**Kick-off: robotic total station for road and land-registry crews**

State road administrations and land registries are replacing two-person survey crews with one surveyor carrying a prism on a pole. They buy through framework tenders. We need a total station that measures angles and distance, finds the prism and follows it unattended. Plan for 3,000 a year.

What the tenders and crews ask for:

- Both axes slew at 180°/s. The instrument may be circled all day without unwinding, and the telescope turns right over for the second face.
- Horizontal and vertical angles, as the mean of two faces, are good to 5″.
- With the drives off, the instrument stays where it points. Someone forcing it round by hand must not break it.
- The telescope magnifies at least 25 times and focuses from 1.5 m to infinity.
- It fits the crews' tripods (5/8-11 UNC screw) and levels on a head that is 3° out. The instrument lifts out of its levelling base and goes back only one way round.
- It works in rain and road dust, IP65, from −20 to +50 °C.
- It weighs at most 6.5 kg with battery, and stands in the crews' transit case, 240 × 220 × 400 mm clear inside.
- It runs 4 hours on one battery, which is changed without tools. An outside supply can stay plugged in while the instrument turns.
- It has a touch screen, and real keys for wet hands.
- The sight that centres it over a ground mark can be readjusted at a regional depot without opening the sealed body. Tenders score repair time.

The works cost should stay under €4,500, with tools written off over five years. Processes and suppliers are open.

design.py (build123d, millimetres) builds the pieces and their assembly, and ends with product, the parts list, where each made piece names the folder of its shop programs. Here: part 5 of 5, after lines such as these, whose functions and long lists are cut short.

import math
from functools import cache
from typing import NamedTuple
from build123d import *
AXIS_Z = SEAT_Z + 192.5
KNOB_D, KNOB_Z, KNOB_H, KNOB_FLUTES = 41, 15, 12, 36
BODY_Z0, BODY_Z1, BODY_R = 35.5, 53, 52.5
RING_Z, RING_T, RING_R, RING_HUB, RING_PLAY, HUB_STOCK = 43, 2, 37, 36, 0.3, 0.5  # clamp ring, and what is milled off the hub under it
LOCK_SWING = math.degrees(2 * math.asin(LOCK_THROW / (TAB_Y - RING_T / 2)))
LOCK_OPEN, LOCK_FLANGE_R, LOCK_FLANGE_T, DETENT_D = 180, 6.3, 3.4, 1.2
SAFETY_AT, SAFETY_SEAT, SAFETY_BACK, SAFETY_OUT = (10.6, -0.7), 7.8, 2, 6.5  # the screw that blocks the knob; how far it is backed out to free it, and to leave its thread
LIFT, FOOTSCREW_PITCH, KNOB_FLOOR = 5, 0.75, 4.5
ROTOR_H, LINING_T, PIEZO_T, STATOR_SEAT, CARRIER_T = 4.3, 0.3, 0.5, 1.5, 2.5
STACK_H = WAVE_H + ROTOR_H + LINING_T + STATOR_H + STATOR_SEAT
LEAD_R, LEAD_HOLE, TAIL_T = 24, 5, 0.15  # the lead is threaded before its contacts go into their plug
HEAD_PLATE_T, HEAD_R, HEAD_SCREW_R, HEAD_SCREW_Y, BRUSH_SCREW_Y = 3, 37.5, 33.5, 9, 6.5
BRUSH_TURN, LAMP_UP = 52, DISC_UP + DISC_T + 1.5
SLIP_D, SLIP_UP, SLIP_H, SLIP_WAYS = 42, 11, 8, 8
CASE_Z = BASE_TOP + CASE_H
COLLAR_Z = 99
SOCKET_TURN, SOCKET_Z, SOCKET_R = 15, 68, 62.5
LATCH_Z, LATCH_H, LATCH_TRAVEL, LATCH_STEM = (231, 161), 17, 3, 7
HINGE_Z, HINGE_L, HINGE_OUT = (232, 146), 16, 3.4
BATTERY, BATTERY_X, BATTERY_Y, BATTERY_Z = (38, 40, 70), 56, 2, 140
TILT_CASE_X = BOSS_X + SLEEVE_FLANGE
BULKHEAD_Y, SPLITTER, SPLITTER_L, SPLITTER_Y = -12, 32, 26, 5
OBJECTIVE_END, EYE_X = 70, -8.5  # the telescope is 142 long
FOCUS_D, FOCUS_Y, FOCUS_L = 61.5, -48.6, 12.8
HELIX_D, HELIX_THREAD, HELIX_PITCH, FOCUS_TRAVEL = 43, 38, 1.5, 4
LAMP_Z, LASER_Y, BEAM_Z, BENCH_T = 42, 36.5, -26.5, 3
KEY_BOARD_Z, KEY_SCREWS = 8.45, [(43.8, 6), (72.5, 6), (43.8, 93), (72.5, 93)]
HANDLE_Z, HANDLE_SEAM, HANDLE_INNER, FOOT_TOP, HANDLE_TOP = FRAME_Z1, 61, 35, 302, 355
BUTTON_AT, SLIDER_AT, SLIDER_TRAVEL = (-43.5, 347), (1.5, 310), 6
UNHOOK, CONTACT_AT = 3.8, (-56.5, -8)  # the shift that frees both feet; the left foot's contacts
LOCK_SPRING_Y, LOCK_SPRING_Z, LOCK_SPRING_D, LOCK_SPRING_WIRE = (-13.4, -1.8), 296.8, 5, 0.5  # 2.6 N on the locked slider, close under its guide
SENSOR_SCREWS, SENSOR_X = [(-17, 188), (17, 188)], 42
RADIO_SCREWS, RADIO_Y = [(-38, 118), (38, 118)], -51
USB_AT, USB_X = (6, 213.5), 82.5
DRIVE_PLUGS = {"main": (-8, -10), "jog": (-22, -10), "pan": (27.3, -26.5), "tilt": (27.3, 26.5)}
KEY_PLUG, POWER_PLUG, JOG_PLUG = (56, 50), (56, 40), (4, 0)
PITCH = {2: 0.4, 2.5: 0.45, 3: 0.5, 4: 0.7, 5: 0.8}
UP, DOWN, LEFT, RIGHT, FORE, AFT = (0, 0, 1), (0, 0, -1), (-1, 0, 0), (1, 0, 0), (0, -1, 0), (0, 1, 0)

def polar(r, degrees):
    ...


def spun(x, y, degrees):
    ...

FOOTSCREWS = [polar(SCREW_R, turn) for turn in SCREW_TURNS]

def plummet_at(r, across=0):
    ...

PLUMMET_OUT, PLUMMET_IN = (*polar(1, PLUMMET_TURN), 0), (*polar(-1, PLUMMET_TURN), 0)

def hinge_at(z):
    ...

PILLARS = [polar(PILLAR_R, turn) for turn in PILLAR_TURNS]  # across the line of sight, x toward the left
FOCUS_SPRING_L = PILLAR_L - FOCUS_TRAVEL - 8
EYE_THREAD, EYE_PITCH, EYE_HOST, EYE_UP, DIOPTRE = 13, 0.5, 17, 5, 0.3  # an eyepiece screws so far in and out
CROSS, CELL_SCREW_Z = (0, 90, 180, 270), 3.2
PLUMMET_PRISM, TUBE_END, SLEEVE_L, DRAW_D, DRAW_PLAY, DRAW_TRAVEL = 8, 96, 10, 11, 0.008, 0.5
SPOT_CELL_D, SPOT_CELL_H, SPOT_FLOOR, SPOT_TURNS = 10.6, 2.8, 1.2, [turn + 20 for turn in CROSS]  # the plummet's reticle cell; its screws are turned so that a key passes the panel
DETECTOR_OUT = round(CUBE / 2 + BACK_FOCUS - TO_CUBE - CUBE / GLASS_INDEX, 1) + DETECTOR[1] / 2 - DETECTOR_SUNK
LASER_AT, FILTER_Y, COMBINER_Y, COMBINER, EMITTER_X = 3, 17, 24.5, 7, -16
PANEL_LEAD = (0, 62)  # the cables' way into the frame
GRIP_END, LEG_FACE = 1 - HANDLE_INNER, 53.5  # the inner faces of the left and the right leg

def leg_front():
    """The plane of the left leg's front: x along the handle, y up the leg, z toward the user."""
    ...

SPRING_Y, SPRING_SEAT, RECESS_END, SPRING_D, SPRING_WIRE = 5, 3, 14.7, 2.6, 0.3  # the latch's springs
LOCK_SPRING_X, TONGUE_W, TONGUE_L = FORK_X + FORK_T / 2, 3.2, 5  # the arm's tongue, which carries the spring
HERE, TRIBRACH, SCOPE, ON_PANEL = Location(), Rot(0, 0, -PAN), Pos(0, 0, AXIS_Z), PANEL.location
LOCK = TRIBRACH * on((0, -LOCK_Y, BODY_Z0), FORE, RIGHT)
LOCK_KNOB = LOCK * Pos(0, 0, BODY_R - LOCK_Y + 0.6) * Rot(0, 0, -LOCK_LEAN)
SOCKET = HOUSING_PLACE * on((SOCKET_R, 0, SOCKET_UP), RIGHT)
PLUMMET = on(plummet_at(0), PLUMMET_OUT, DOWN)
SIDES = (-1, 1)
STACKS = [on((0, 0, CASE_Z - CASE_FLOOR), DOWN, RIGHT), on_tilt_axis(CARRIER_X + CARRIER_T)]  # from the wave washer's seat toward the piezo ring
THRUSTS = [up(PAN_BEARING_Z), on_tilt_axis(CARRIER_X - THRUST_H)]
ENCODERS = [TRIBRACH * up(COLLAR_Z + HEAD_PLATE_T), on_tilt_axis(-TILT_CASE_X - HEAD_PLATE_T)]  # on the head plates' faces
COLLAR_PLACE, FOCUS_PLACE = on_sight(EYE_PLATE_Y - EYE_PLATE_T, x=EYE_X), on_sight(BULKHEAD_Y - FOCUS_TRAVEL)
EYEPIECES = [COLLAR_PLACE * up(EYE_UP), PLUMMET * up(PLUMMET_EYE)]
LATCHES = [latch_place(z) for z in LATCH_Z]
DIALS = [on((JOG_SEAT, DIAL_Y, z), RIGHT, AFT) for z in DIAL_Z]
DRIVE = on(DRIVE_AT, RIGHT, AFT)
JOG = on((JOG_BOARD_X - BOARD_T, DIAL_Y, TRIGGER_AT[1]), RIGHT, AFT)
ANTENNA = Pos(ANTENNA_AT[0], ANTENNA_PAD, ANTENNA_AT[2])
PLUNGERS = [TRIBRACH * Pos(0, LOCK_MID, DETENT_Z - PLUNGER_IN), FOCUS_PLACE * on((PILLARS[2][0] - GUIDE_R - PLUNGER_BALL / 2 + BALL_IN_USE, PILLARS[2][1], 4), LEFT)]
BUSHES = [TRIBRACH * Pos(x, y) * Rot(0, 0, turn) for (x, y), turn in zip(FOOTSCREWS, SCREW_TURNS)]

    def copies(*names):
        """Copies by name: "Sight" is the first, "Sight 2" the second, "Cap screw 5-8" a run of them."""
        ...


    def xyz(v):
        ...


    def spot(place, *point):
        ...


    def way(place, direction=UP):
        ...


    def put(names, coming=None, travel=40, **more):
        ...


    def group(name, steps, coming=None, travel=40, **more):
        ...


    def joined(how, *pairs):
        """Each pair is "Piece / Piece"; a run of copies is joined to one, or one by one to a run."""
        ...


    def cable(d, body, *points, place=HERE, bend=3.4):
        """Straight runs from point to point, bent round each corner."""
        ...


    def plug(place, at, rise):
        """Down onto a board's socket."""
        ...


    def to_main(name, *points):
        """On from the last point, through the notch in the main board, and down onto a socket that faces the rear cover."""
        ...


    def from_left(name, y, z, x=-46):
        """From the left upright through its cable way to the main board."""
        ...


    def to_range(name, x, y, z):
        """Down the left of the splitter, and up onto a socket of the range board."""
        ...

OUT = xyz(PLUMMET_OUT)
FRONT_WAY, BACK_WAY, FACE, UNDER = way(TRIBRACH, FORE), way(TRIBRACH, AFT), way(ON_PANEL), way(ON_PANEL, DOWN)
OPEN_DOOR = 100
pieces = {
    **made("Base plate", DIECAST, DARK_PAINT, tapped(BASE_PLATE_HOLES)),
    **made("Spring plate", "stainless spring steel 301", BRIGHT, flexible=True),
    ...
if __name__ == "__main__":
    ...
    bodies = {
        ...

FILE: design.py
        "alidade": copies("Frame", "Pan shaft", "Retaining ring", "Stator 1-2", "Piezo ring 1-2", "Carrier", "Shaft nut", "Thrust shaft washer", "Code disc", "Slip rings", "Deck screw 1-3", "Hole plug 1-3",
                          "Plug screw 1-2", "Tilt sleeve 1-2", "Sleeve screw 1-8", "Motor case 2", "Motor lid", "Thrust housing washer 2", "Head plate 2", "Read head 3-4", "Code lamp 3-4",
                          "Lamp screw 3-4", "Head screw 5-8", "Brush block 2", "Brush screw 3-4", "Plummet prism", "Plummet tube", "Plummet lens", "Plummet seal", "Stop screw", "Nut seal",
                          "Stator screw 1-8", "Grommet 1-2", "Shaft seal 1-2", "Sleeve seal 1-2", "Right seal", "Left seal", "Rear seal", "Nose seal", "Bezel seal", "Door seal", "Port seal", "Battery pad 1-2", "Latch cup 1-2", "USB grommet",
                          "Tilt sensor", "Sensor screw 1-2", "Radio", "Radio screw 1-2", "Main board", "Main board screw 1-4",
                          "Rear cover", "Rear cover screw 1-4", "Drive board", "Drive board screw 1-4", "Right cover", "Left cover", "Cover screw 1-12", "Jog board", "Jog board screw 1-3", "Jog encoder 1-2",
                          "Encoder nut 1-2", "Trigger key", "Hinge pin 1-2", "Battery contacts", "USB sockets", "USB screw 1-2", "Antenna", "Antenna nut", "Panel back", "Panel screw 1-4",
                          "Insert 1-6", "Bezel", "Bezel screw 1-6", "Display", "Key mat", "Key board", "Key board screw 1-4", "Handle stud 1-2", "Handle contacts", "Left leg", "Grip", "Left cap",
                          "Right cap", "Grip screw 1-2", "Handle screw 1-4", "Handle button", "Search sensor", "Contact pad", "Handle pin", "Lock spring", "Encoder washer 1-2", "Stylus"),
        "telescope": copies("Telescope core", "Trunnion 1-2", "Trunnion screw 1-8", "Trunnion seal 1-2", "Carrier 2", "Drive pin 4-6", "Shaft nut 2-3", "Wave washer 2", "Friction ring 2", "Lining 2", "Thrust shaft washer 2", "Encoder hub",
                            "Code disc 2", "Slip rings 2", "Telescope cap", "Lower cap", "Cap screw 1-8", "Sight 1-2", "Collimator rod 1-2", "Sight screw 1-4", "Guide light", "Objective cell",
                            "Cell set screw 1-2", "Objective", "Lens ring", "Front glass", "Glass ring", "Laser prism", "Beam splitter", "Receiver bench", "Cross prism", "Tracking camera", "Range receiver",
                            "Detector screw 1-4", "Range board", "Board spacer 1-4", "Range board screw 1-4", "Laser bench", "Bench screw 1-8", "Laser", "Filter motor", "Combiner", "Tracking emitter",
                            "Module screw 1-6", "Pivot ball", "Mirror mount", "Mount screw 1-3", "Mirror", "Guide pillar 1-3", "Pillar screw 1-3", "Eyepiece plate", "Plate seal", "Erecting prism",
                            "Eyepiece cover", "Eyepiece screw 1-2", "Reticle tube", "Reticle cell", "Reticle seal", "Reticle screw 1-4", "Reticle", "Dioptre screw", "Cap seal 1-2",
                            "Objective shim", "Helix spring", "Focus spring 1-3"),
        "eyepiece": copies("Eyepiece cell", "Eyepiece seal", "Eyepiece lens", "Eyepiece ring"),
        "plummet nut": copies("Plummet nut", "Nut screw", "Plummet ring"),
        "draw tube": copies("Draw tube", "Plummet cell", "Plummet reticle", "Plummet screw 1-4", "Dioptre screw 2"),
        "plummet eyepiece": copies("Eyepiece cell 2", "Eyepiece seal 2", "Plummet eye lens", "Plummet eye ring"),
        "pan cage": copies("Thrust balls"),
        "tilt cage": copies("Thrust balls 2"),
        "focus ring": copies("Focus helix", "Helix seal", "Focus ring"),
        "focus lens": copies("Focus cell", "Focus lens", "Ball plunger 2", "Plunger ball 2"),
        "upper dial": copies("Jog dial", "Jog shaft", "Dial ring"),
        "lower dial": copies("Jog dial 2", "Jog shaft 2", "Dial ring 2"),
        "port door": copies("Port door", "Latch spring 1-2"),
        "battery door": copies("Battery door", "Latch spring 3-4"),
        "port latch": copies("Latch", "Latch hook", "Hook screw"),
        "battery latch": copies("Latch 2", "Latch hook 2", "Hook screw 2"),
        "battery": copies("Battery"),
        "handle lock": copies("Lock slider", "Lock fork", "Fork screw"),
    }

    def joint(name, kind, base, moves, at, axis, **more):
        return {"name": name, "type": kind, "on": base, "moves": moves, "at": xyz(at), "axis": xyz(axis), **more}

    FOOT_TURNS, FOCUS_TURNS = 360 * LIFT / FOOTSCREW_PITCH, 360 * FOCUS_TRAVEL / HELIX_PITCH
    EYE_TURNS, NUT_TURNS, SAFETY_TURNS = 360 * DIOPTRE / EYE_PITCH, 360 * DRAW_TRAVEL / EYE_PITCH, 360 * SAFETY_BACK / PITCH[2.5]
    DOORS = ("port", "battery")
    joints = [
        *[joint(f"footscrew {k}", "hinge", "tripod plate", f"footscrew {k}", spot(TRIBRACH, x, y, KNOB_Z), UP, **({"range": [-FOOT_TURNS, FOOT_TURNS]} if k == 1 else {})) for k, (x, y) in enumerate(FOOTSCREWS, 1)],
        joint("levelling", "slide", "tripod plate", "base", (0, 0, BODY_Z0), UP, range=[-LIFT, LIFT]),
        joint("lock", "hinge", "base", "lock", LOCK.position, FRONT_WAY, range=[0, LOCK_OPEN], after={"safety screw": SAFETY_TURNS}, holds_by=copies("Plunger ball", "Lock spindle")),  # locked at dead centre
        joint("detent", "slide", "base", "detent", PLUNGERS[0].position, UP, range=[0, 0.4]),
        joint("safety screw", "screw", "lock", "safety screw", spot(LOCK_KNOB, *SAFETY_AT, SAFETY_SEAT), FRONT_WAY, pitch=PITCH[2.5], range=[0, 360 * SAFETY_OUT / PITCH[2.5]], comes_out=True),
        joint("clamp", "hinge", "base", "clamp ring", (0, 0, RING_Z), UP, range=[-LOCK_SWING, 0], holds_by=copies("Clamp spring", "Clamp ring")),
        joint("pan", "hinge", "base", "alidade", (0, 0, CASE_Z), UP),
        joint("tilt", "hinge", "alidade", "telescope", (0, 0, AXIS_Z), RIGHT),
        joint("pan cage", "hinge", "base", "pan cage", THRUSTS[0].position, UP),
        joint("tilt cage", "hinge", "alidade", "tilt cage", THRUSTS[1].position, RIGHT),
        joint("focus", "hinge", "telescope", "focus ring", (0, FOCUS_Y, AXIS_Z), AFT, range=[-FOCUS_TURNS, FOCUS_TURNS], holds_by=copies("Helix seal", "Telescope core")),
        joint("focus lens", "slide", "telescope", "focus lens", (0, BULKHEAD_Y, AXIS_Z), AFT, range=[-FOCUS_TRAVEL, FOCUS_TRAVEL]),
        joint("dioptre", "screw", "telescope", "eyepiece", EYEPIECES[0].position, FORE, pitch=EYE_PITCH, range=[-EYE_TURNS, EYE_TURNS], holds_by=copies("Eyepiece seal", "Reticle cell")),
        joint("plummet focus", "hinge", "alidade", "plummet nut", plummet_at(TUBE_END), OUT, range=[-NUT_TURNS, NUT_TURNS], holds_by=copies("Nut seal", "Plummet nut")),
        joint("draw tube", "slide", "alidade", "draw tube", plummet_at(TUBE_END), OUT, range=[-DRAW_TRAVEL, DRAW_TRAVEL]),
        joint("plummet dioptre", "screw", "draw tube", "plummet eyepiece", EYEPIECES[1].position, OUT, pitch=EYE_PITCH, range=[-EYE_TURNS, EYE_TURNS], holds_by=copies("Eyepiece seal 2", "Draw tube")),
        *[joint(f"{name} dial", "hinge", "alidade", f"{name} dial", place.position, RIGHT) for name, place in zip(("upper", "lower"), DIALS)],

        *[joint(f"{name} door", "hinge", "alidade", f"{name} door", hinge_at(z), DOWN, range=[0, OPEN_DOOR], after={f"{name} latch": LATCH_TRAVEL}, holds_by="hand") for name, z in zip(DOORS, HINGE_Z)],
        *[joint(f"{name} latch", "slide", f"{name} door", f"{name} latch", place.position, AFT, range=[0, LATCH_TRAVEL]) for name, place in zip(DOORS, LATCHES)],
        joint("battery", "slide", "alidade", "battery", (-BATTERY_X, BATTERY_Y, BATTERY_Z), LEFT, range=[0, 45], comes_out=True, after={"battery latch": LATCH_TRAVEL, "battery door": OPEN_DOOR},
              holds_by=copies("Battery pad", "Battery")),
        joint("handle lock", "slide", "alidade", "handle lock", (LEG_FACE, *SLIDER_AT), FORE, range=[0, SLIDER_TRAVEL]),
    ]
    stops = [{"joint": name, "at": at, "between": copies(*pair)} for name, ends, pair in (
        ("levelling", [LIFT], ("Footscrew nut", "Stop washer")), ("levelling", [-LIFT], ("Footscrew bush", "Footscrew knob")), ("lock", [0, LOCK_OPEN], ("Lock stop pin", "Tribrach body")),
        ("draw tube", [-DRAW_TRAVEL, DRAW_TRAVEL], ("Draw tube", "Stop screw")), ("dioptre", [-EYE_TURNS, EYE_TURNS], ("Eyepiece cell", "Dioptre screw")),
        ("plummet dioptre", [-EYE_TURNS, EYE_TURNS], ("Eyepiece cell 2", "Dioptre screw 2"))) for at in ends]

    def motor_rotor(k, coming):
        return [put(f"Wave washer {k}", coming), *group(f"rotor {k}", [put(f"Friction ring {k}"), put(f"Lining {k}", coming)], coming)]

    def motor_stator(k, coming):
        return [*group(f"stator {k}", [put(f"Stator {k}"), put(f"Piezo ring {k}", -Vector(coming))], coming), put(f"Stator screw {4 * k - 3}-{4 * k}", coming)]

    def thrust(k, coming):
        return put([f"Thrust housing washer {k}", f"Thrust balls {k}", f"Thrust shaft washer {k}"], coming)

    def eyepiece(k, lens, coming, side):
        return [*group(f"eyepiece {k}", [put(f"Eyepiece cell {k}"), put(lens, -Vector(coming)), put(f"Eyepiece seal {k}", -Vector(coming))], coming), put(f"Dioptre screw {k}", side, 10)]

    def centring_screws(name, place, turns=CROSS):
        return [put(f"{name} {k}", way(place, (*polar(1, turn), 0)), 10) for k, turn in enumerate(turns, 1)]

    def cap(k, shell, coming, *more):
        return [*group(f"cap {k}", [put(shell), put(f"Cap seal {k}", -Vector(coming)), *more, *group(f"sight {k}", [put(f"Sight {k}"), put(f"Collimator rod {k}", AFT, 45)], coming),
                                    put(f"Sight screw {2 * k - 1}-{2 * k}", coming)], coming), put(f"Cap screw {4 * k - 3}-{4 * k}", coming)]

    def hung_door(k, name):
        """Its hook goes under the cover's lip first; then the knuckle swings in."""
        out, edge = way(LATCHES[k - 1]), spot(LATCHES[k - 1], 1.5, 0, 0)
        return [*group(name, [put(name), *group(f"latch {k}", [put(f"Latch {k}"), put(f"Latch spring {2 * k - 1}-{2 * k}", AFT)], out), put(f"Latch hook {k}", -Vector(out)), put(f"Hook screw {k}", -Vector(out))],
                       turn={"at": edge, "axis": way(LATCHES[k - 1], FORE), "angle": 2.6}, path=[[-0.1, 2.3, 0], [-30, 0, 0]]), put(f"Hinge pin {k}", UP if k == 1 else DOWN, 25)]

    pan_unit = [
        put("Pan sleeve"), *group("pan case", [put("Motor case"), put("Drive pin 1-3", DOWN)], DOWN), put("Pan case screw 1-4", DOWN), put("Head plate", UP), put("Head plate screw 1-4", UP), thrust(1, UP), put("Read head 1-2", UP), put("Head screw 1-4", UP),
        put("Pan shaft", UP, 70), put("Retaining ring", DOWN), *motor_rotor(1, DOWN), *group("pan stator", [put("Carrier"), put("Grommet", DOWN), *motor_stator(1, UP)], DOWN), put("Shaft nut", DOWN),
        put("Code disc", UP), put("Code lamp 1-2", UP), put("Lamp screw 1-2", UP), put(["Slip rings", "Brush block"], UP), put("Brush screw 1-2", UP),
        *group("bottom", [put("Bottom plate"), put("Plummet window", UP), put("Instrument foot 1-3", DOWN), put("Seat pin", DOWN),
                          *group("housing", [put("Base housing"), put("Housing seal", DOWN), put("Lip seal", UP)], UP), put("Housing screw 1-3", DOWN),
                          *group("socket", [put("Serial socket"), put("Socket fuse", way(SOCKET, DOWN))], way(SOCKET)), put("Socket cap", way(SOCKET))], DOWN),
    ]
    telescope = [
        put("Telescope core"),
        *group("focus group", [put("Focus helix"), put("Helix seal", AFT, 45),
                               *group("focus cell", [put("Focus cell"), put("Focus lens", FORE), put(["Ball plunger 2", "Plunger ball 2"], RIGHT, 15)], AFT)], FORE, 60),
        put("Helix spring", FORE),
        *group("eyepiece group", [put("Eyepiece plate"), put("Plate seal", AFT), put("Erecting prism", AFT), put("Guide pillar 1-3", AFT), put("Focus spring 1-3", AFT, 45),
                                  *group("collar", [put("Reticle tube"), put("Reticle seal", AFT)], FORE)], FORE, 60), put("Pillar screw 1-3", AFT, 20),
        *group("reticle", [put("Reticle cell"), put("Reticle", FORE), *eyepiece(1, "Eyepiece lens", FORE, way(COLLAR_PLACE, (1, 1, 0)))], FORE), put("Beam splitter", UP, 50),
        *group("objective", [put("Objective cell"), put("Objective", AFT, 60), put("Lens ring", AFT, 50), *group("front glass", [put("Front glass"), put("Laser prism", FORE)], AFT), put("Glass ring", AFT),
                             put("Objective shim", FORE)], AFT),
        put("Cell set screw", UP), put("Cell set screw 2", DOWN), *centring_screws("Reticle screw", COLLAR_PLACE),
        put("Eyepiece cover", FORE), put("Eyepiece screw 1-2", FORE), put("Focus ring", FORE), put("Eyepiece ring", FORE),
        *group("receivers", [put("Receiver bench"), put(["Cross prism", "Tracking camera", "Range receiver"], UP), put("Detector screw 1-4", UP)], UP), put("Bench screw 1-4", UP),
        *group("bench", [put("Laser bench"), put(["Laser", "Filter motor", "Combiner", "Tracking emitter"], UP), put("Module screw 1-6", UP), put("Pivot ball", DOWN),
                         *group("mirror", [put("Mirror mount"), put("Mirror", UP)], DOWN), put("Mount screw 1-3", DOWN)], DOWN), put("Bench screw 5-8", DOWN),
        put("Board spacer 1-4", DOWN), put("Range board", DOWN), put("Range board screw 1-4", DOWN), *cap(1, "Telescope cap", UP, put("Guide light", AFT)), *cap(2, "Lower cap", DOWN),
    ]
    tilt_joint = [
        *[step for k, side in ((1, LEFT), (2, RIGHT)) for step in (
            *group(f"trunnion {k}", [put(f"Trunnion {k}"), put(f"Trunnion seal {k}", -Vector(side))], side, 60), put(f"Trunnion screw {4 * k - 3}-{4 * k}", side, 60),
            *group(f"sleeve {k}", [put(f"Tilt sleeve {k}"), put([f"Shaft seal {k}", f"Sleeve seal {k}"], -Vector(side))], side))],
        put("Motor case 2", RIGHT), put("Sleeve screw 5-8", RIGHT), thrust(2, RIGHT), *group("tilt carrier", [put("Carrier 2"), put("Drive pin 4-6", RIGHT)], RIGHT), put("Shaft nut 2", RIGHT), *motor_rotor(2, RIGHT),
        *group("tilt stator", [put("Motor lid"), put("Grommet 2", RIGHT), *motor_stator(2, LEFT)], RIGHT),
        put("Head plate 2", LEFT), put("Sleeve screw 1-4", LEFT), put("Read head 3-4", LEFT), put("Head screw 5-8", LEFT), put("Encoder hub", LEFT), put("Shaft nut 3", LEFT), put("Code disc 2", LEFT),
        put("Code lamp 3-4", LEFT), put("Lamp screw 3-4", LEFT), put(["Slip rings 2", "Brush block 2"], LEFT), put("Brush screw 3-4", LEFT), put("Plug screw 1-2", FORE),
    ]
    handle = [
        put("Grip"), put("Lock slider", LEFT, 12), *group("fork", [put("Lock fork"), put("Lock spring", FORE)], RIGHT), put("Fork screw", RIGHT), put("Right cap", RIGHT), put("Handle screw 3-4", LEFT),
        *group("left leg", [put("Left leg"), put("Handle button", way(leg_front().location)), put("Search sensor", AFT), put("Contact pad", LEFT)], LEFT), put("Grip screw 1-2", LEFT),
        put("Left cap", LEFT), put("Handle screw 1-2", RIGHT),
    ]
    plummet = [
        put("Plummet tube"), put("Plummet seal", PLUMMET_IN, 90), put("Plummet prism", PLUMMET_IN), put("Plummet lens", OUT),
        put("Nut seal", OUT), put("Plummet nut", OUT), put("Nut screw", DOWN, 10),
        *group("draw tube", [put("Draw tube"), *group("plummet cell", [put("Plummet cell"), put("Plummet reticle", OUT)], OUT), *centring_screws("Plummet screw", PLUMMET, SPOT_TURNS),
                             *eyepiece(2, "Plummet eye lens", OUT, DOWN)], OUT),
        put("Stop screw", DOWN, 10),
    ]
    instrument = [
        *pan_unit, put("Frame", UP, 60), put("Deck screw 1-3", UP, 50), put("Hole plug 1-3", UP, 10),
        *group("plummet", plummet, OUT, 100),
        *group("telescope", telescope, UP, 130), *tilt_joint,
        put("Tilt sensor", LEFT), put("Sensor screw 1-2", LEFT), put("Radio", FORE, 50), put("Radio screw 1-2", FORE, 50), put("Drive board", RIGHT), put("Drive board screw 1-4", RIGHT),
        put("Main board", AFT), put("Main board screw 1-4", AFT), put("Handle contacts", UP), put("Handle pin", UP), put("Handle stud 1-2", UP),
        *group("right cover", [put("Right cover"), put("Right seal", LEFT), put("Trigger key", LEFT),
                               *group("jog board", [put("Jog board"), put(["Jog encoder", "Jog shaft"], RIGHT), put(["Jog encoder 2", "Jog shaft 2"], RIGHT)], LEFT),
                               put("Jog board screw 1-3", LEFT), put("Encoder washer 1-2", RIGHT), put("Encoder nut 1-2", RIGHT),
                               *[step for k in (1, 2) for step in group(f"dial {k}", [put(f"Jog dial {k}"), put(f"Dial ring {k}", LEFT)], RIGHT)]], RIGHT),
        put("Cover screw 7-12", RIGHT),
        *group("left cover", [put("Left cover"), put("Left seal", RIGHT), put(["Door seal", "Port seal"], LEFT), put("Battery pad 1-2", LEFT), put("Latch cup 1-2", RIGHT), put("USB grommet", LEFT),
                              put("Battery contacts", RIGHT), put("USB sockets", LEFT), put("USB screw 1-2", LEFT), put("Antenna", AFT), put("Antenna nut", FORE, 10)], LEFT),
        put("Cover screw 1-6", LEFT), put("Battery", LEFT, 50), *hung_door(1, "Port door"), *hung_door(2, "Battery door"),
        put("Plummet ring", OUT), put("Plummet eye ring", OUT),
        *group("panel back", [put("Panel back"), put("Insert 1-6", FACE), put("Nose seal", UNDER), put("Bezel seal", FACE), put("Stylus", RIGHT, 45)], FACE), put("Panel screw 1-4", FACE),
        *group("bezel", [put("Bezel"), put("Display", UNDER), put("Key mat", UNDER), put("Key board", UNDER), put("Key board screw 1-4", UNDER)], FACE), put("Bezel screw 1-6", FACE),
        *group("rear cover", [put("Rear cover"), put("Rear seal", FORE)], AFT), put("Rear cover screw 1-4", AFT),  # all leads are plugged in under it first
        *group("handle", handle, path=[[UNHOOK, 0, 0], [0, 0, 30]], aside=dict.fromkeys(bodies["handle lock"], [0, -SLIDER_TRAVEL, 0])),
    ]
    tribrach_top = [
        put("Tribrach body"), put("Footscrew bush 1-3", DOWN), put("Footscrew nut 1-3", DOWN), *[put(f"Nut set screw {k}", way(place, RIGHT)) for k, place in enumerate(BUSHES, 1)], put("Bush set screw", FRONT_WAY),
        put("Level pad", UP), put("Circular level", UP), put("Level screw 1-3", DOWN), put("Lock label", FRONT_WAY), *group("spindle", [put("Lock spindle"), put("Lock stop pin", way(TRIBRACH, LEFT))], BACK_WAY, 20),
        put(["Ball plunger", "Plunger ball"], UP), *group("lock knob", [put("Lock knob"), put("Knob insert", BACK_WAY)], FRONT_WAY), put("Safety screw", FRONT_WAY),
        put("Clamp spring", DOWN), put("Clamp ring", DOWN), put("Lock pin", BACK_WAY, 10), put("Ring cover", DOWN), put("Ring cover screw 1-3", DOWN),
    ]
    # The instrument is set into the finished tribrach with its lock open
    order = [put("Base plate"), put("Footscrew 1-3", UP), put("Spring plate", UP, 50), put("Tripod nut", UP), put("Footscrew knob 1-3", UP), *group("tribrach top", tribrach_top, UP),
             put("Stop washer 1-3", UP), put("Washer screw 1-3", UP), put("Footscrew cap 1-3", UP), *group("instrument", instrument, UP)]

    # Supply: one rail of 7.2 V, 1.5 A mean and 2.3 A peak, from the battery or from the serial socket (fused there, then through the pan slip ring, and cut off above 10.5 V).
    # Each source has a fuse of 3 A on the main board. A switching transistor behind them makes the rail: the power key turns it on, and the controller holds it on.
    # The rail feeds the display's computer (0.35 A) and the drive board (0.7 A a motor at peak). The main board makes 3.3 V, 0.6 A, for its controller, the four read heads,
    # the tilt sensor, the radio and the handle; the range board makes its own 3.3 V, 0.35 A, for laser, receiver, camera, attenuator, guide light and emitter.
    # Each motor has its own regulated 15 V on the drive board, and two phases: a bridge of 1 A rms, a choke of 33 uH in tune with 470 nF, and a transformer of 1:10 that is gapped to tune out the ring's 8 nF.
    # A phase gives 120 V of the 132 that it could, at 40 kHz, 18 mA active and 0.24 A reactive; its bridge then carries 0.22 A rms, and 0.65 with the ring 15 % and the frequency 2 kHz off.
    # The motors' plugs are for 250 V, with the return and the sensing sector between the two phases.
    # The range board's synthesiser runs from a TCXO of 0.5 ppm; one coaxial lead modulates the laser, and one drives the receiver's mixer 10 kHz beside it.
    # Friction brakes both axes when the phases stop; there is no stop button, and the power key takes the whole rail away.
    # Jog dials and trigger key go by the drive board to the controller, the other keys to the display.
    # The pan slip ring's eight ways: 3.3 V, ground, the heads' clock, each head's data, the serial port's two lines, and the outside supply.
    # The pan stator turns with the alidade, its lead cemented to the wall of the shaft's bore; all else that crosses an axis ends at a slip ring, so no cable twists.
    RING_END, TOWARD_BRUSH, PIEZO_AT = -TILT_CASE_X - HEAD_PLATE_T - SLIP_UP - SLIP_H, spun(34, -4, BRUSH_TURN), STACK_H - STATOR_SEAT + PIEZO_T
    cables = [
        cable(2, "alidade", (6 - BATTERY_X, BATTERY_Y, BATTERY_Z + 24), (-42.5, BATTERY_Y, BATTERY_Z + 24), *from_left("battery", 13, 144, -42.5)),
        cable(2.4, "alidade", *to_main("drive", *plug(DRIVE, DRIVE_PLUGS["main"], 14)[::-1], (66, 14, 142), (14, 14, 142))),
        cable(1.2, "alidade", *plug(DRIVE, DRIVE_PLUGS["pan"], 18)[::-1], (69.6, 14, 137), (22, 14, 137), (12, 11, 129.6), (0, 4.35, 129.6), (0, 4.35, 56), (0, LEAD_R, 56),
              spot(STACKS[0], 0, -LEAD_R, PIEZO_AT)),
        cable(1.2, "alidade", *plug(DRIVE, DRIVE_PLUGS["tilt"], 30)[::-1], (84, 0, AXIS_Z - LEAD_R), spot(STACKS[1], LEAD_R, 0, PIEZO_AT)),
        cable(2.4, "alidade", spot(JOG, *JOG_PLUG, 0), spot(JOG, *JOG_PLUG, -12), *plug(DRIVE, DRIVE_PLUGS["jog"], 18)),
        cable(1.6, "alidade", *to_main("pan ring", (0, 20.6, COLLAR_Z + HEAD_PLATE_T + SLIP_UP + SLIP_H), (0, 23, 138))),
        cable(1.2, "base", (34, 6, 8), (34, 15, 8), (*TOWARD_BRUSH, 8), place=ENCODERS[0]),
        cable(1.2, "base", (-34, 6, 8), *[(*polar(35.5, turn), 8) for turn in (155, 130, 105, 80)], (*spun(34, 4, BRUSH_TURN), 8), place=ENCODERS[0]),
        cable(1.2, "base", spot(SOCKET, 3.2, 0, -17), *[spot(TRIBRACH, *polar(r, turn), z) for r, turn, z in ((40, SOCKET_TURN, SOCKET_Z + 3.2), (40, 31, 96), (36, 31, 113))], spot(TRIBRACH, *TOWARD_BRUSH, 113)),
        cable(1.6, "base", *[(*polar(r, turn), z) for r, turn, z in ((SOCKET_R - 9, SOCKET_TURN, SOCKET_Z), (38, SOCKET_TURN, SOCKET_Z), (38, 29, 96), (36, 29, 116))], (*TOWARD_BRUSH, 116), place=TRIBRACH),
        cable(1.6, "alidade", *[spot(ENCODERS[1], *polar(34, BRUSH_TURN), z) for z in (SLIP_UP + SLIP_H - 0.5, 25)], (-75, -25, 190), (-46, -25, 172), *from_left("tilt ring", 10, 141)),
        cable(1.2, "alidade", (-57, 6, 275), (-57, 16, 275), (-55, 30, 255), (-55, 29, 215), (-46, 26.5, 190), (-46, 26.5, 150), *from_left("upper head", 19, 139)),
        cable(1.2, "alidade", (-57, 6, 207), (-57, 23, 207), (-46, 23, 185), (-46, 23, 150), *from_left("lower head", 17, 136.5)),
        cable(1.2, "alidade", (-48, 11, SENSOR_SCREWS[0][1] - 9), (-48, 11, 160), *from_left("level", 14.5, 135, -48)),
        cable(1.2, "alidade", (*CONTACT_AT, HANDLE_Z - 4.5), (*CONTACT_AT, 275), (-55, -26, 262), (-41, -31.5, 248), (-41, -28, 215), (-41, -26, 180), (-43, 5, 152), *from_left("handle", 14, 147, -43)),
        cable(1.6, "alidade", (-USB_X, *USB_AT), (-72, *USB_AT), (-70, -22.5, 186), (-50, -22.5, 180), (-50, -18, 150), (-50, 11, 137.5), (-12, 11, 137.5), (-12, 0, 148), (-8, -56, 148),
              *[spot(ON_PANEL, -8, PANEL_LEAD[1], z) for z in (-7, 4.5)]),
        cable(1.2, "alidade", spot(ANTENNA, 0, -8, 0), spot(ANTENNA, 0, -13, 0), (-72.5, 27, 190), (-50, 28.5, 180), (-50, 28.5, 155), (-50, 18, 143), (-18, 18, 144), (-18, 0, 147), (-18, RADIO_Y - 3, 147),
              (-18, RADIO_Y - 3, RADIO_SCREWS[0][1] + 12)),
        cable(1.6, "alidade", *to_main("radio", (20, RADIO_Y - 3, RADIO_SCREWS[0][1] + 12), (20, RADIO_Y - 3, 146))),
        cable(2, "alidade", *to_main("panel", *[spot(ON_PANEL, 0, PANEL_LEAD[1], z) for z in (4.5, -7)], (0, -56, 148))),
        *[cable(1.2, "alidade", (KEY_PLUG[0] - 2.5, y, KEY_BOARD_Z - 1.5), (24, y, 6.5), place=ON_PANEL) for y in (KEY_PLUG[1] - 1, KEY_PLUG[1] + 1)],
        cable(1.2, "alidade", *to_main("power key", *[spot(ON_PANEL, *p) for p in ((POWER_PLUG[0] - 2.5, POWER_PLUG[1], KEY_BOARD_Z - 1.5), (38, POWER_PLUG[1], 3.4), (30, PANEL_LEAD[1], 3.4),
                                                                                     (9, PANEL_LEAD[1], 3.4), (9, PANEL_LEAD[1], -7))], (9, -56, 148))),
        cable(1.2, "alidade", (*CONTACT_AT, HANDLE_Z + 3), (*CONTACT_AT, 294), (-54, 0, 304), (-47, 5, 324), (-47, 19, 324)),
        cable(1.2, "alidade", (-44, 19, 322), (-44, -8, 322), *[spot(leg_front().location, 0, -1, z) for z in (-8, -3.2)]),
        cable(1.6, "telescope", (RING_END, 0, 19), (RING_END - 6, 0, 19), (RING_END - 6, 0, 0), *to_range("ring", -21.5, 0, 0), place=SCOPE),
        cable(1.2, "telescope", (-6.5, SPLITTER_Y + DETECTOR_OUT, 41), (-18.5, SPLITTER_Y + DETECTOR_OUT, 41), *to_range("receiver", -18.5, 1, 41), place=SCOPE),
        cable(1.2, "telescope", (-6.5, SPLITTER_Y + DETECTOR_OUT, 44), (-24, SPLITTER_Y + DETECTOR_OUT, 44), *to_range("mixer", -24, 3, 44), place=SCOPE),
        cable(1.2, "telescope", (-6.5, SPLITTER_Y - DETECTOR_OUT, 42), (-18.5, SPLITTER_Y - DETECTOR_OUT, 42), *to_range("camera", -18.5, -1, 42), place=SCOPE),
        cable(1.2, "telescope", (-6, 33, LAMP_Z), (-21.5, 33, LAMP_Z), *to_range("guide", -21.5, 4.5, LAMP_Z), place=SCOPE),
        cable(1.2, "telescope", (-5, -3, -24.5), *to_range("laser", -18.5, -3, -24.5), place=SCOPE),
        cable(1.2, "telescope", (-5, -5, -24.5), *to_range("modulation", -24, -5, -24.5), place=SCOPE),
        cable(1.2, "telescope", (-5, FILTER_Y - 2, -24.5), (-11, FILTER_Y - 5, -24.5), *to_range("filter", -18.5, 4.5, -24.5), place=SCOPE),
        cable(1.2, "telescope", (-20, COMBINER_Y - COMBINER / 2, -24.5), *to_range("emitter", -20, 2.5, -24.5), place=SCOPE),
        cable(0.9, "telescope", (5, FILTER_Y + 0.5, -25), (20, FILTER_Y + 0.5, -25), (20, FILTER_Y + 0.5, 42), (6.5, SPLITTER_Y + DETECTOR_OUT, 42), place=SCOPE, bend=10),  # the reference fibre
    ]

    product = {
        "name": "Robotic total station",
        "yearly": 3000,
        "pieces": pieces,
        "bodies": bodies,
        # Inserts are set with heat, not pressed. Tripod nut, feet, handle studs, pillars, stator screws, plug screws, set screws, the lens ring and the motor cases' threads are set with thread lock, which also seals them
        # The plummet's tube is turned until it looks down the pan axis, and then bonded; the objective is potted in silicone
        # The lip seals, the O-rings, the journals, the helix and the footscrews run in grease; a dab of silicone closes the left strip's ends at the plummet
        "joins": [
            *joined("press", "Footscrew knob 1-3 / Footscrew 1-3", "Lock pin / Lock spindle", "Lock knob / Lock spindle", "Socket cap / Serial socket", "Hole plug 1-3 / Frame", "Hinge pin 1-2 / Left cover",
                    "Jog dial 1-2 / Jog shaft 1-2", "Insert 1-6 / Panel back", "Grommet / Carrier", "Grommet 2 / Motor lid", "USB grommet / Left cover",
                    "Lock stop pin / Lock spindle", "Knob insert / Lock knob", "Seat pin / Bottom plate", "Stylus / Panel back",
                    "Drive pin 1-3 / Motor case", "Drive pin 4-6 / Carrier 2", "Shaft seal 1-2 / Tilt sleeve 1-2", "Plummet eye ring / Eyepiece cell 2", "Trigger key / Right cover"),
            *joined("clamp", "Dial ring 1-2 / Jog dial 1-2"),
            *joined("snap", "Retaining ring / Pan shaft"),
            *joined("solder", "Jog encoder 1-2 / Jog board", "Socket fuse / Serial socket"),
            *joined("glue", "Lock label / Tribrach body", "Plummet window / Bottom plate", "Lining 1-2 / Friction ring 1-2", "Piezo ring 1-2 / Stator 1-2",
                    "Objective / Objective cell", "Motor lid / Motor case 2", "Front glass / Objective cell", "Objective cell / Telescope core", "Plummet seal / Plummet tube",
                    "Right seal / Right cover", "Left seal / Left cover", "Door seal / Left cover", "Rear seal / Rear cover", "Nose seal / Panel back", "Bezel seal / Panel back",
                    "Port seal / Left cover", "Battery pad 1-2 / Left cover", "Housing seal / Base housing", "Lip seal / Base housing", "Level pad / Tribrach body", "Handle pin / Frame",
                    "Cap seal / Telescope cap", "Cap seal 2 / Lower cap", "Latch cup 1-2 / Left cover", "Plummet eye lens / Eyepiece cell 2",
                    "Code disc / Pan shaft", "Slip rings / Pan shaft", "Code disc 2 / Encoder hub", "Slip rings 2 / Encoder hub", "Collimator rod 1-2 / Sight 1-2", "Guide light / Telescope cap",
                    "Laser prism / Front glass", "Beam splitter / Telescope core", "Cross prism / Receiver bench", "Combiner / Laser bench", "Mirror / Mirror mount",
                    "Focus ring / Focus helix", "Focus lens / Focus cell", "Erecting prism / Eyepiece plate", "Reticle tube / Eyepiece plate", "Reticle / Reticle cell", "Plummet reticle / Plummet cell",
                    "Eyepiece lens / Eyepiece cell", "Eyepiece ring / Eyepiece cell", "Plummet prism / Plummet tube", "Plummet tube / Frame", "Plummet lens / Plummet tube", "Plummet ring / Plummet nut",
                    "Battery contacts / Left cover", "Display / Bezel", "Handle contacts / Frame", "Handle button / Left leg", "Search sensor / Left leg",
                    "Contact pad / Left leg"),
        ],
        "joints": joints,
        "stops": stops,
        "couples": [
            {"follows": "levelling", "drive": "footscrew 1", "ratio": -FOOTSCREW_PITCH / 360, "between": copies("Footscrew nut", "Footscrew")},
            *[{"follows": f"footscrew {k}", "drive": "levelling", "ratio": -360 / FOOTSCREW_PITCH, "between": copies(f"Footscrew {k}", f"Footscrew nut {k}")} for k in (2, 3)],
            {"follows": "focus lens", "drive": "focus", "ratio": -HELIX_PITCH / 360, "between": copies("Focus cell", "Focus helix")},
            {"follows": "draw tube", "drive": "plummet focus", "ratio": -EYE_PITCH / 360, "between": copies("Draw tube", "Plummet nut")},
        ],
        "followers": [{"joint": "clamp", "between": copies("Clamp ring", "Lock pin"), "pushed": True}, {"joint": "detent", "between": copies("Plunger ball", "Lock spindle"), "toward": -1}],
        "springs": [
            *[{"copy": f"Latch spring-{2 * k + i + 1}", "from": [f"{name} latch", spot(place, SPRING_SEAT, s * SPRING_Y, 3.4)], "to": [f"{name} door", spot(place, RECESS_END, s * SPRING_Y, 3.4)]}
              for k, (name, place) in enumerate(zip(DOORS, LATCHES)) for i, s in enumerate(SIDES)],
            *[{"copy": f"Focus spring-{k}", "from": ["focus lens", spot(FOCUS_PLACE, x, y, 8)], "to": ["telescope", spot(FOCUS_PLACE, x, y, 8 + FOCUS_SPRING_L)]} for k, (x, y) in enumerate(PILLARS, 1)],
            {"copy": "Lock spring-1", "from": ["alidade", [LOCK_SPRING_X, LOCK_SPRING_Y[0], LOCK_SPRING_Z]], "to": ["handle lock", [LOCK_SPRING_X, LOCK_SPRING_Y[1], LOCK_SPRING_Z]]},
        ],
        # 120 N on a lining of friction 0.2 at a radius of 28 holds 0.67 N m; this friction is the brake, which is no part of its own
        "drives": [{"joint": name, "by": by, "rated": 0.4, "peak": 0.65, "speed": 180, "brake": True} for name, by in (("pan", copies("Lining", "Stator")), ("tilt", copies("Stator 2", "Lining 2")))],
        "tools": [{"on": "Front glass-1", "at": [0, OBJECTIVE_END, AXIS_Z], "payload_kg": 0}],
        "cables": cables,
        "order": order,
        "show": [
            {"move": {"pan": -70, "tilt": 25}, "seconds": 1.2},
            {"move": {"focus": 240, "upper dial": 180, "lower dial": -180}, "light": True, "seconds": 0.8},
            {"move": {"pan": -30, "tilt": 10}, "seconds": 1.5, "steady": True},
            {"move": {"pan": 150, "tilt": 170}, "seconds": 1.5},
            {"move": {"pan": 0, "tilt": 0, "focus": 0}, "seconds": 1.5},
        ],
        "spec": {"size": [212, None, HANDLE_TOP], "grams": 5700, "volts": 7.2, "watts": 11, "ip": 65, "use": "outdoor", "celsius": [-20, 50], "run_hours": 4, "mates": [["Tripod nut-1", "5/8-11"]]},
    }
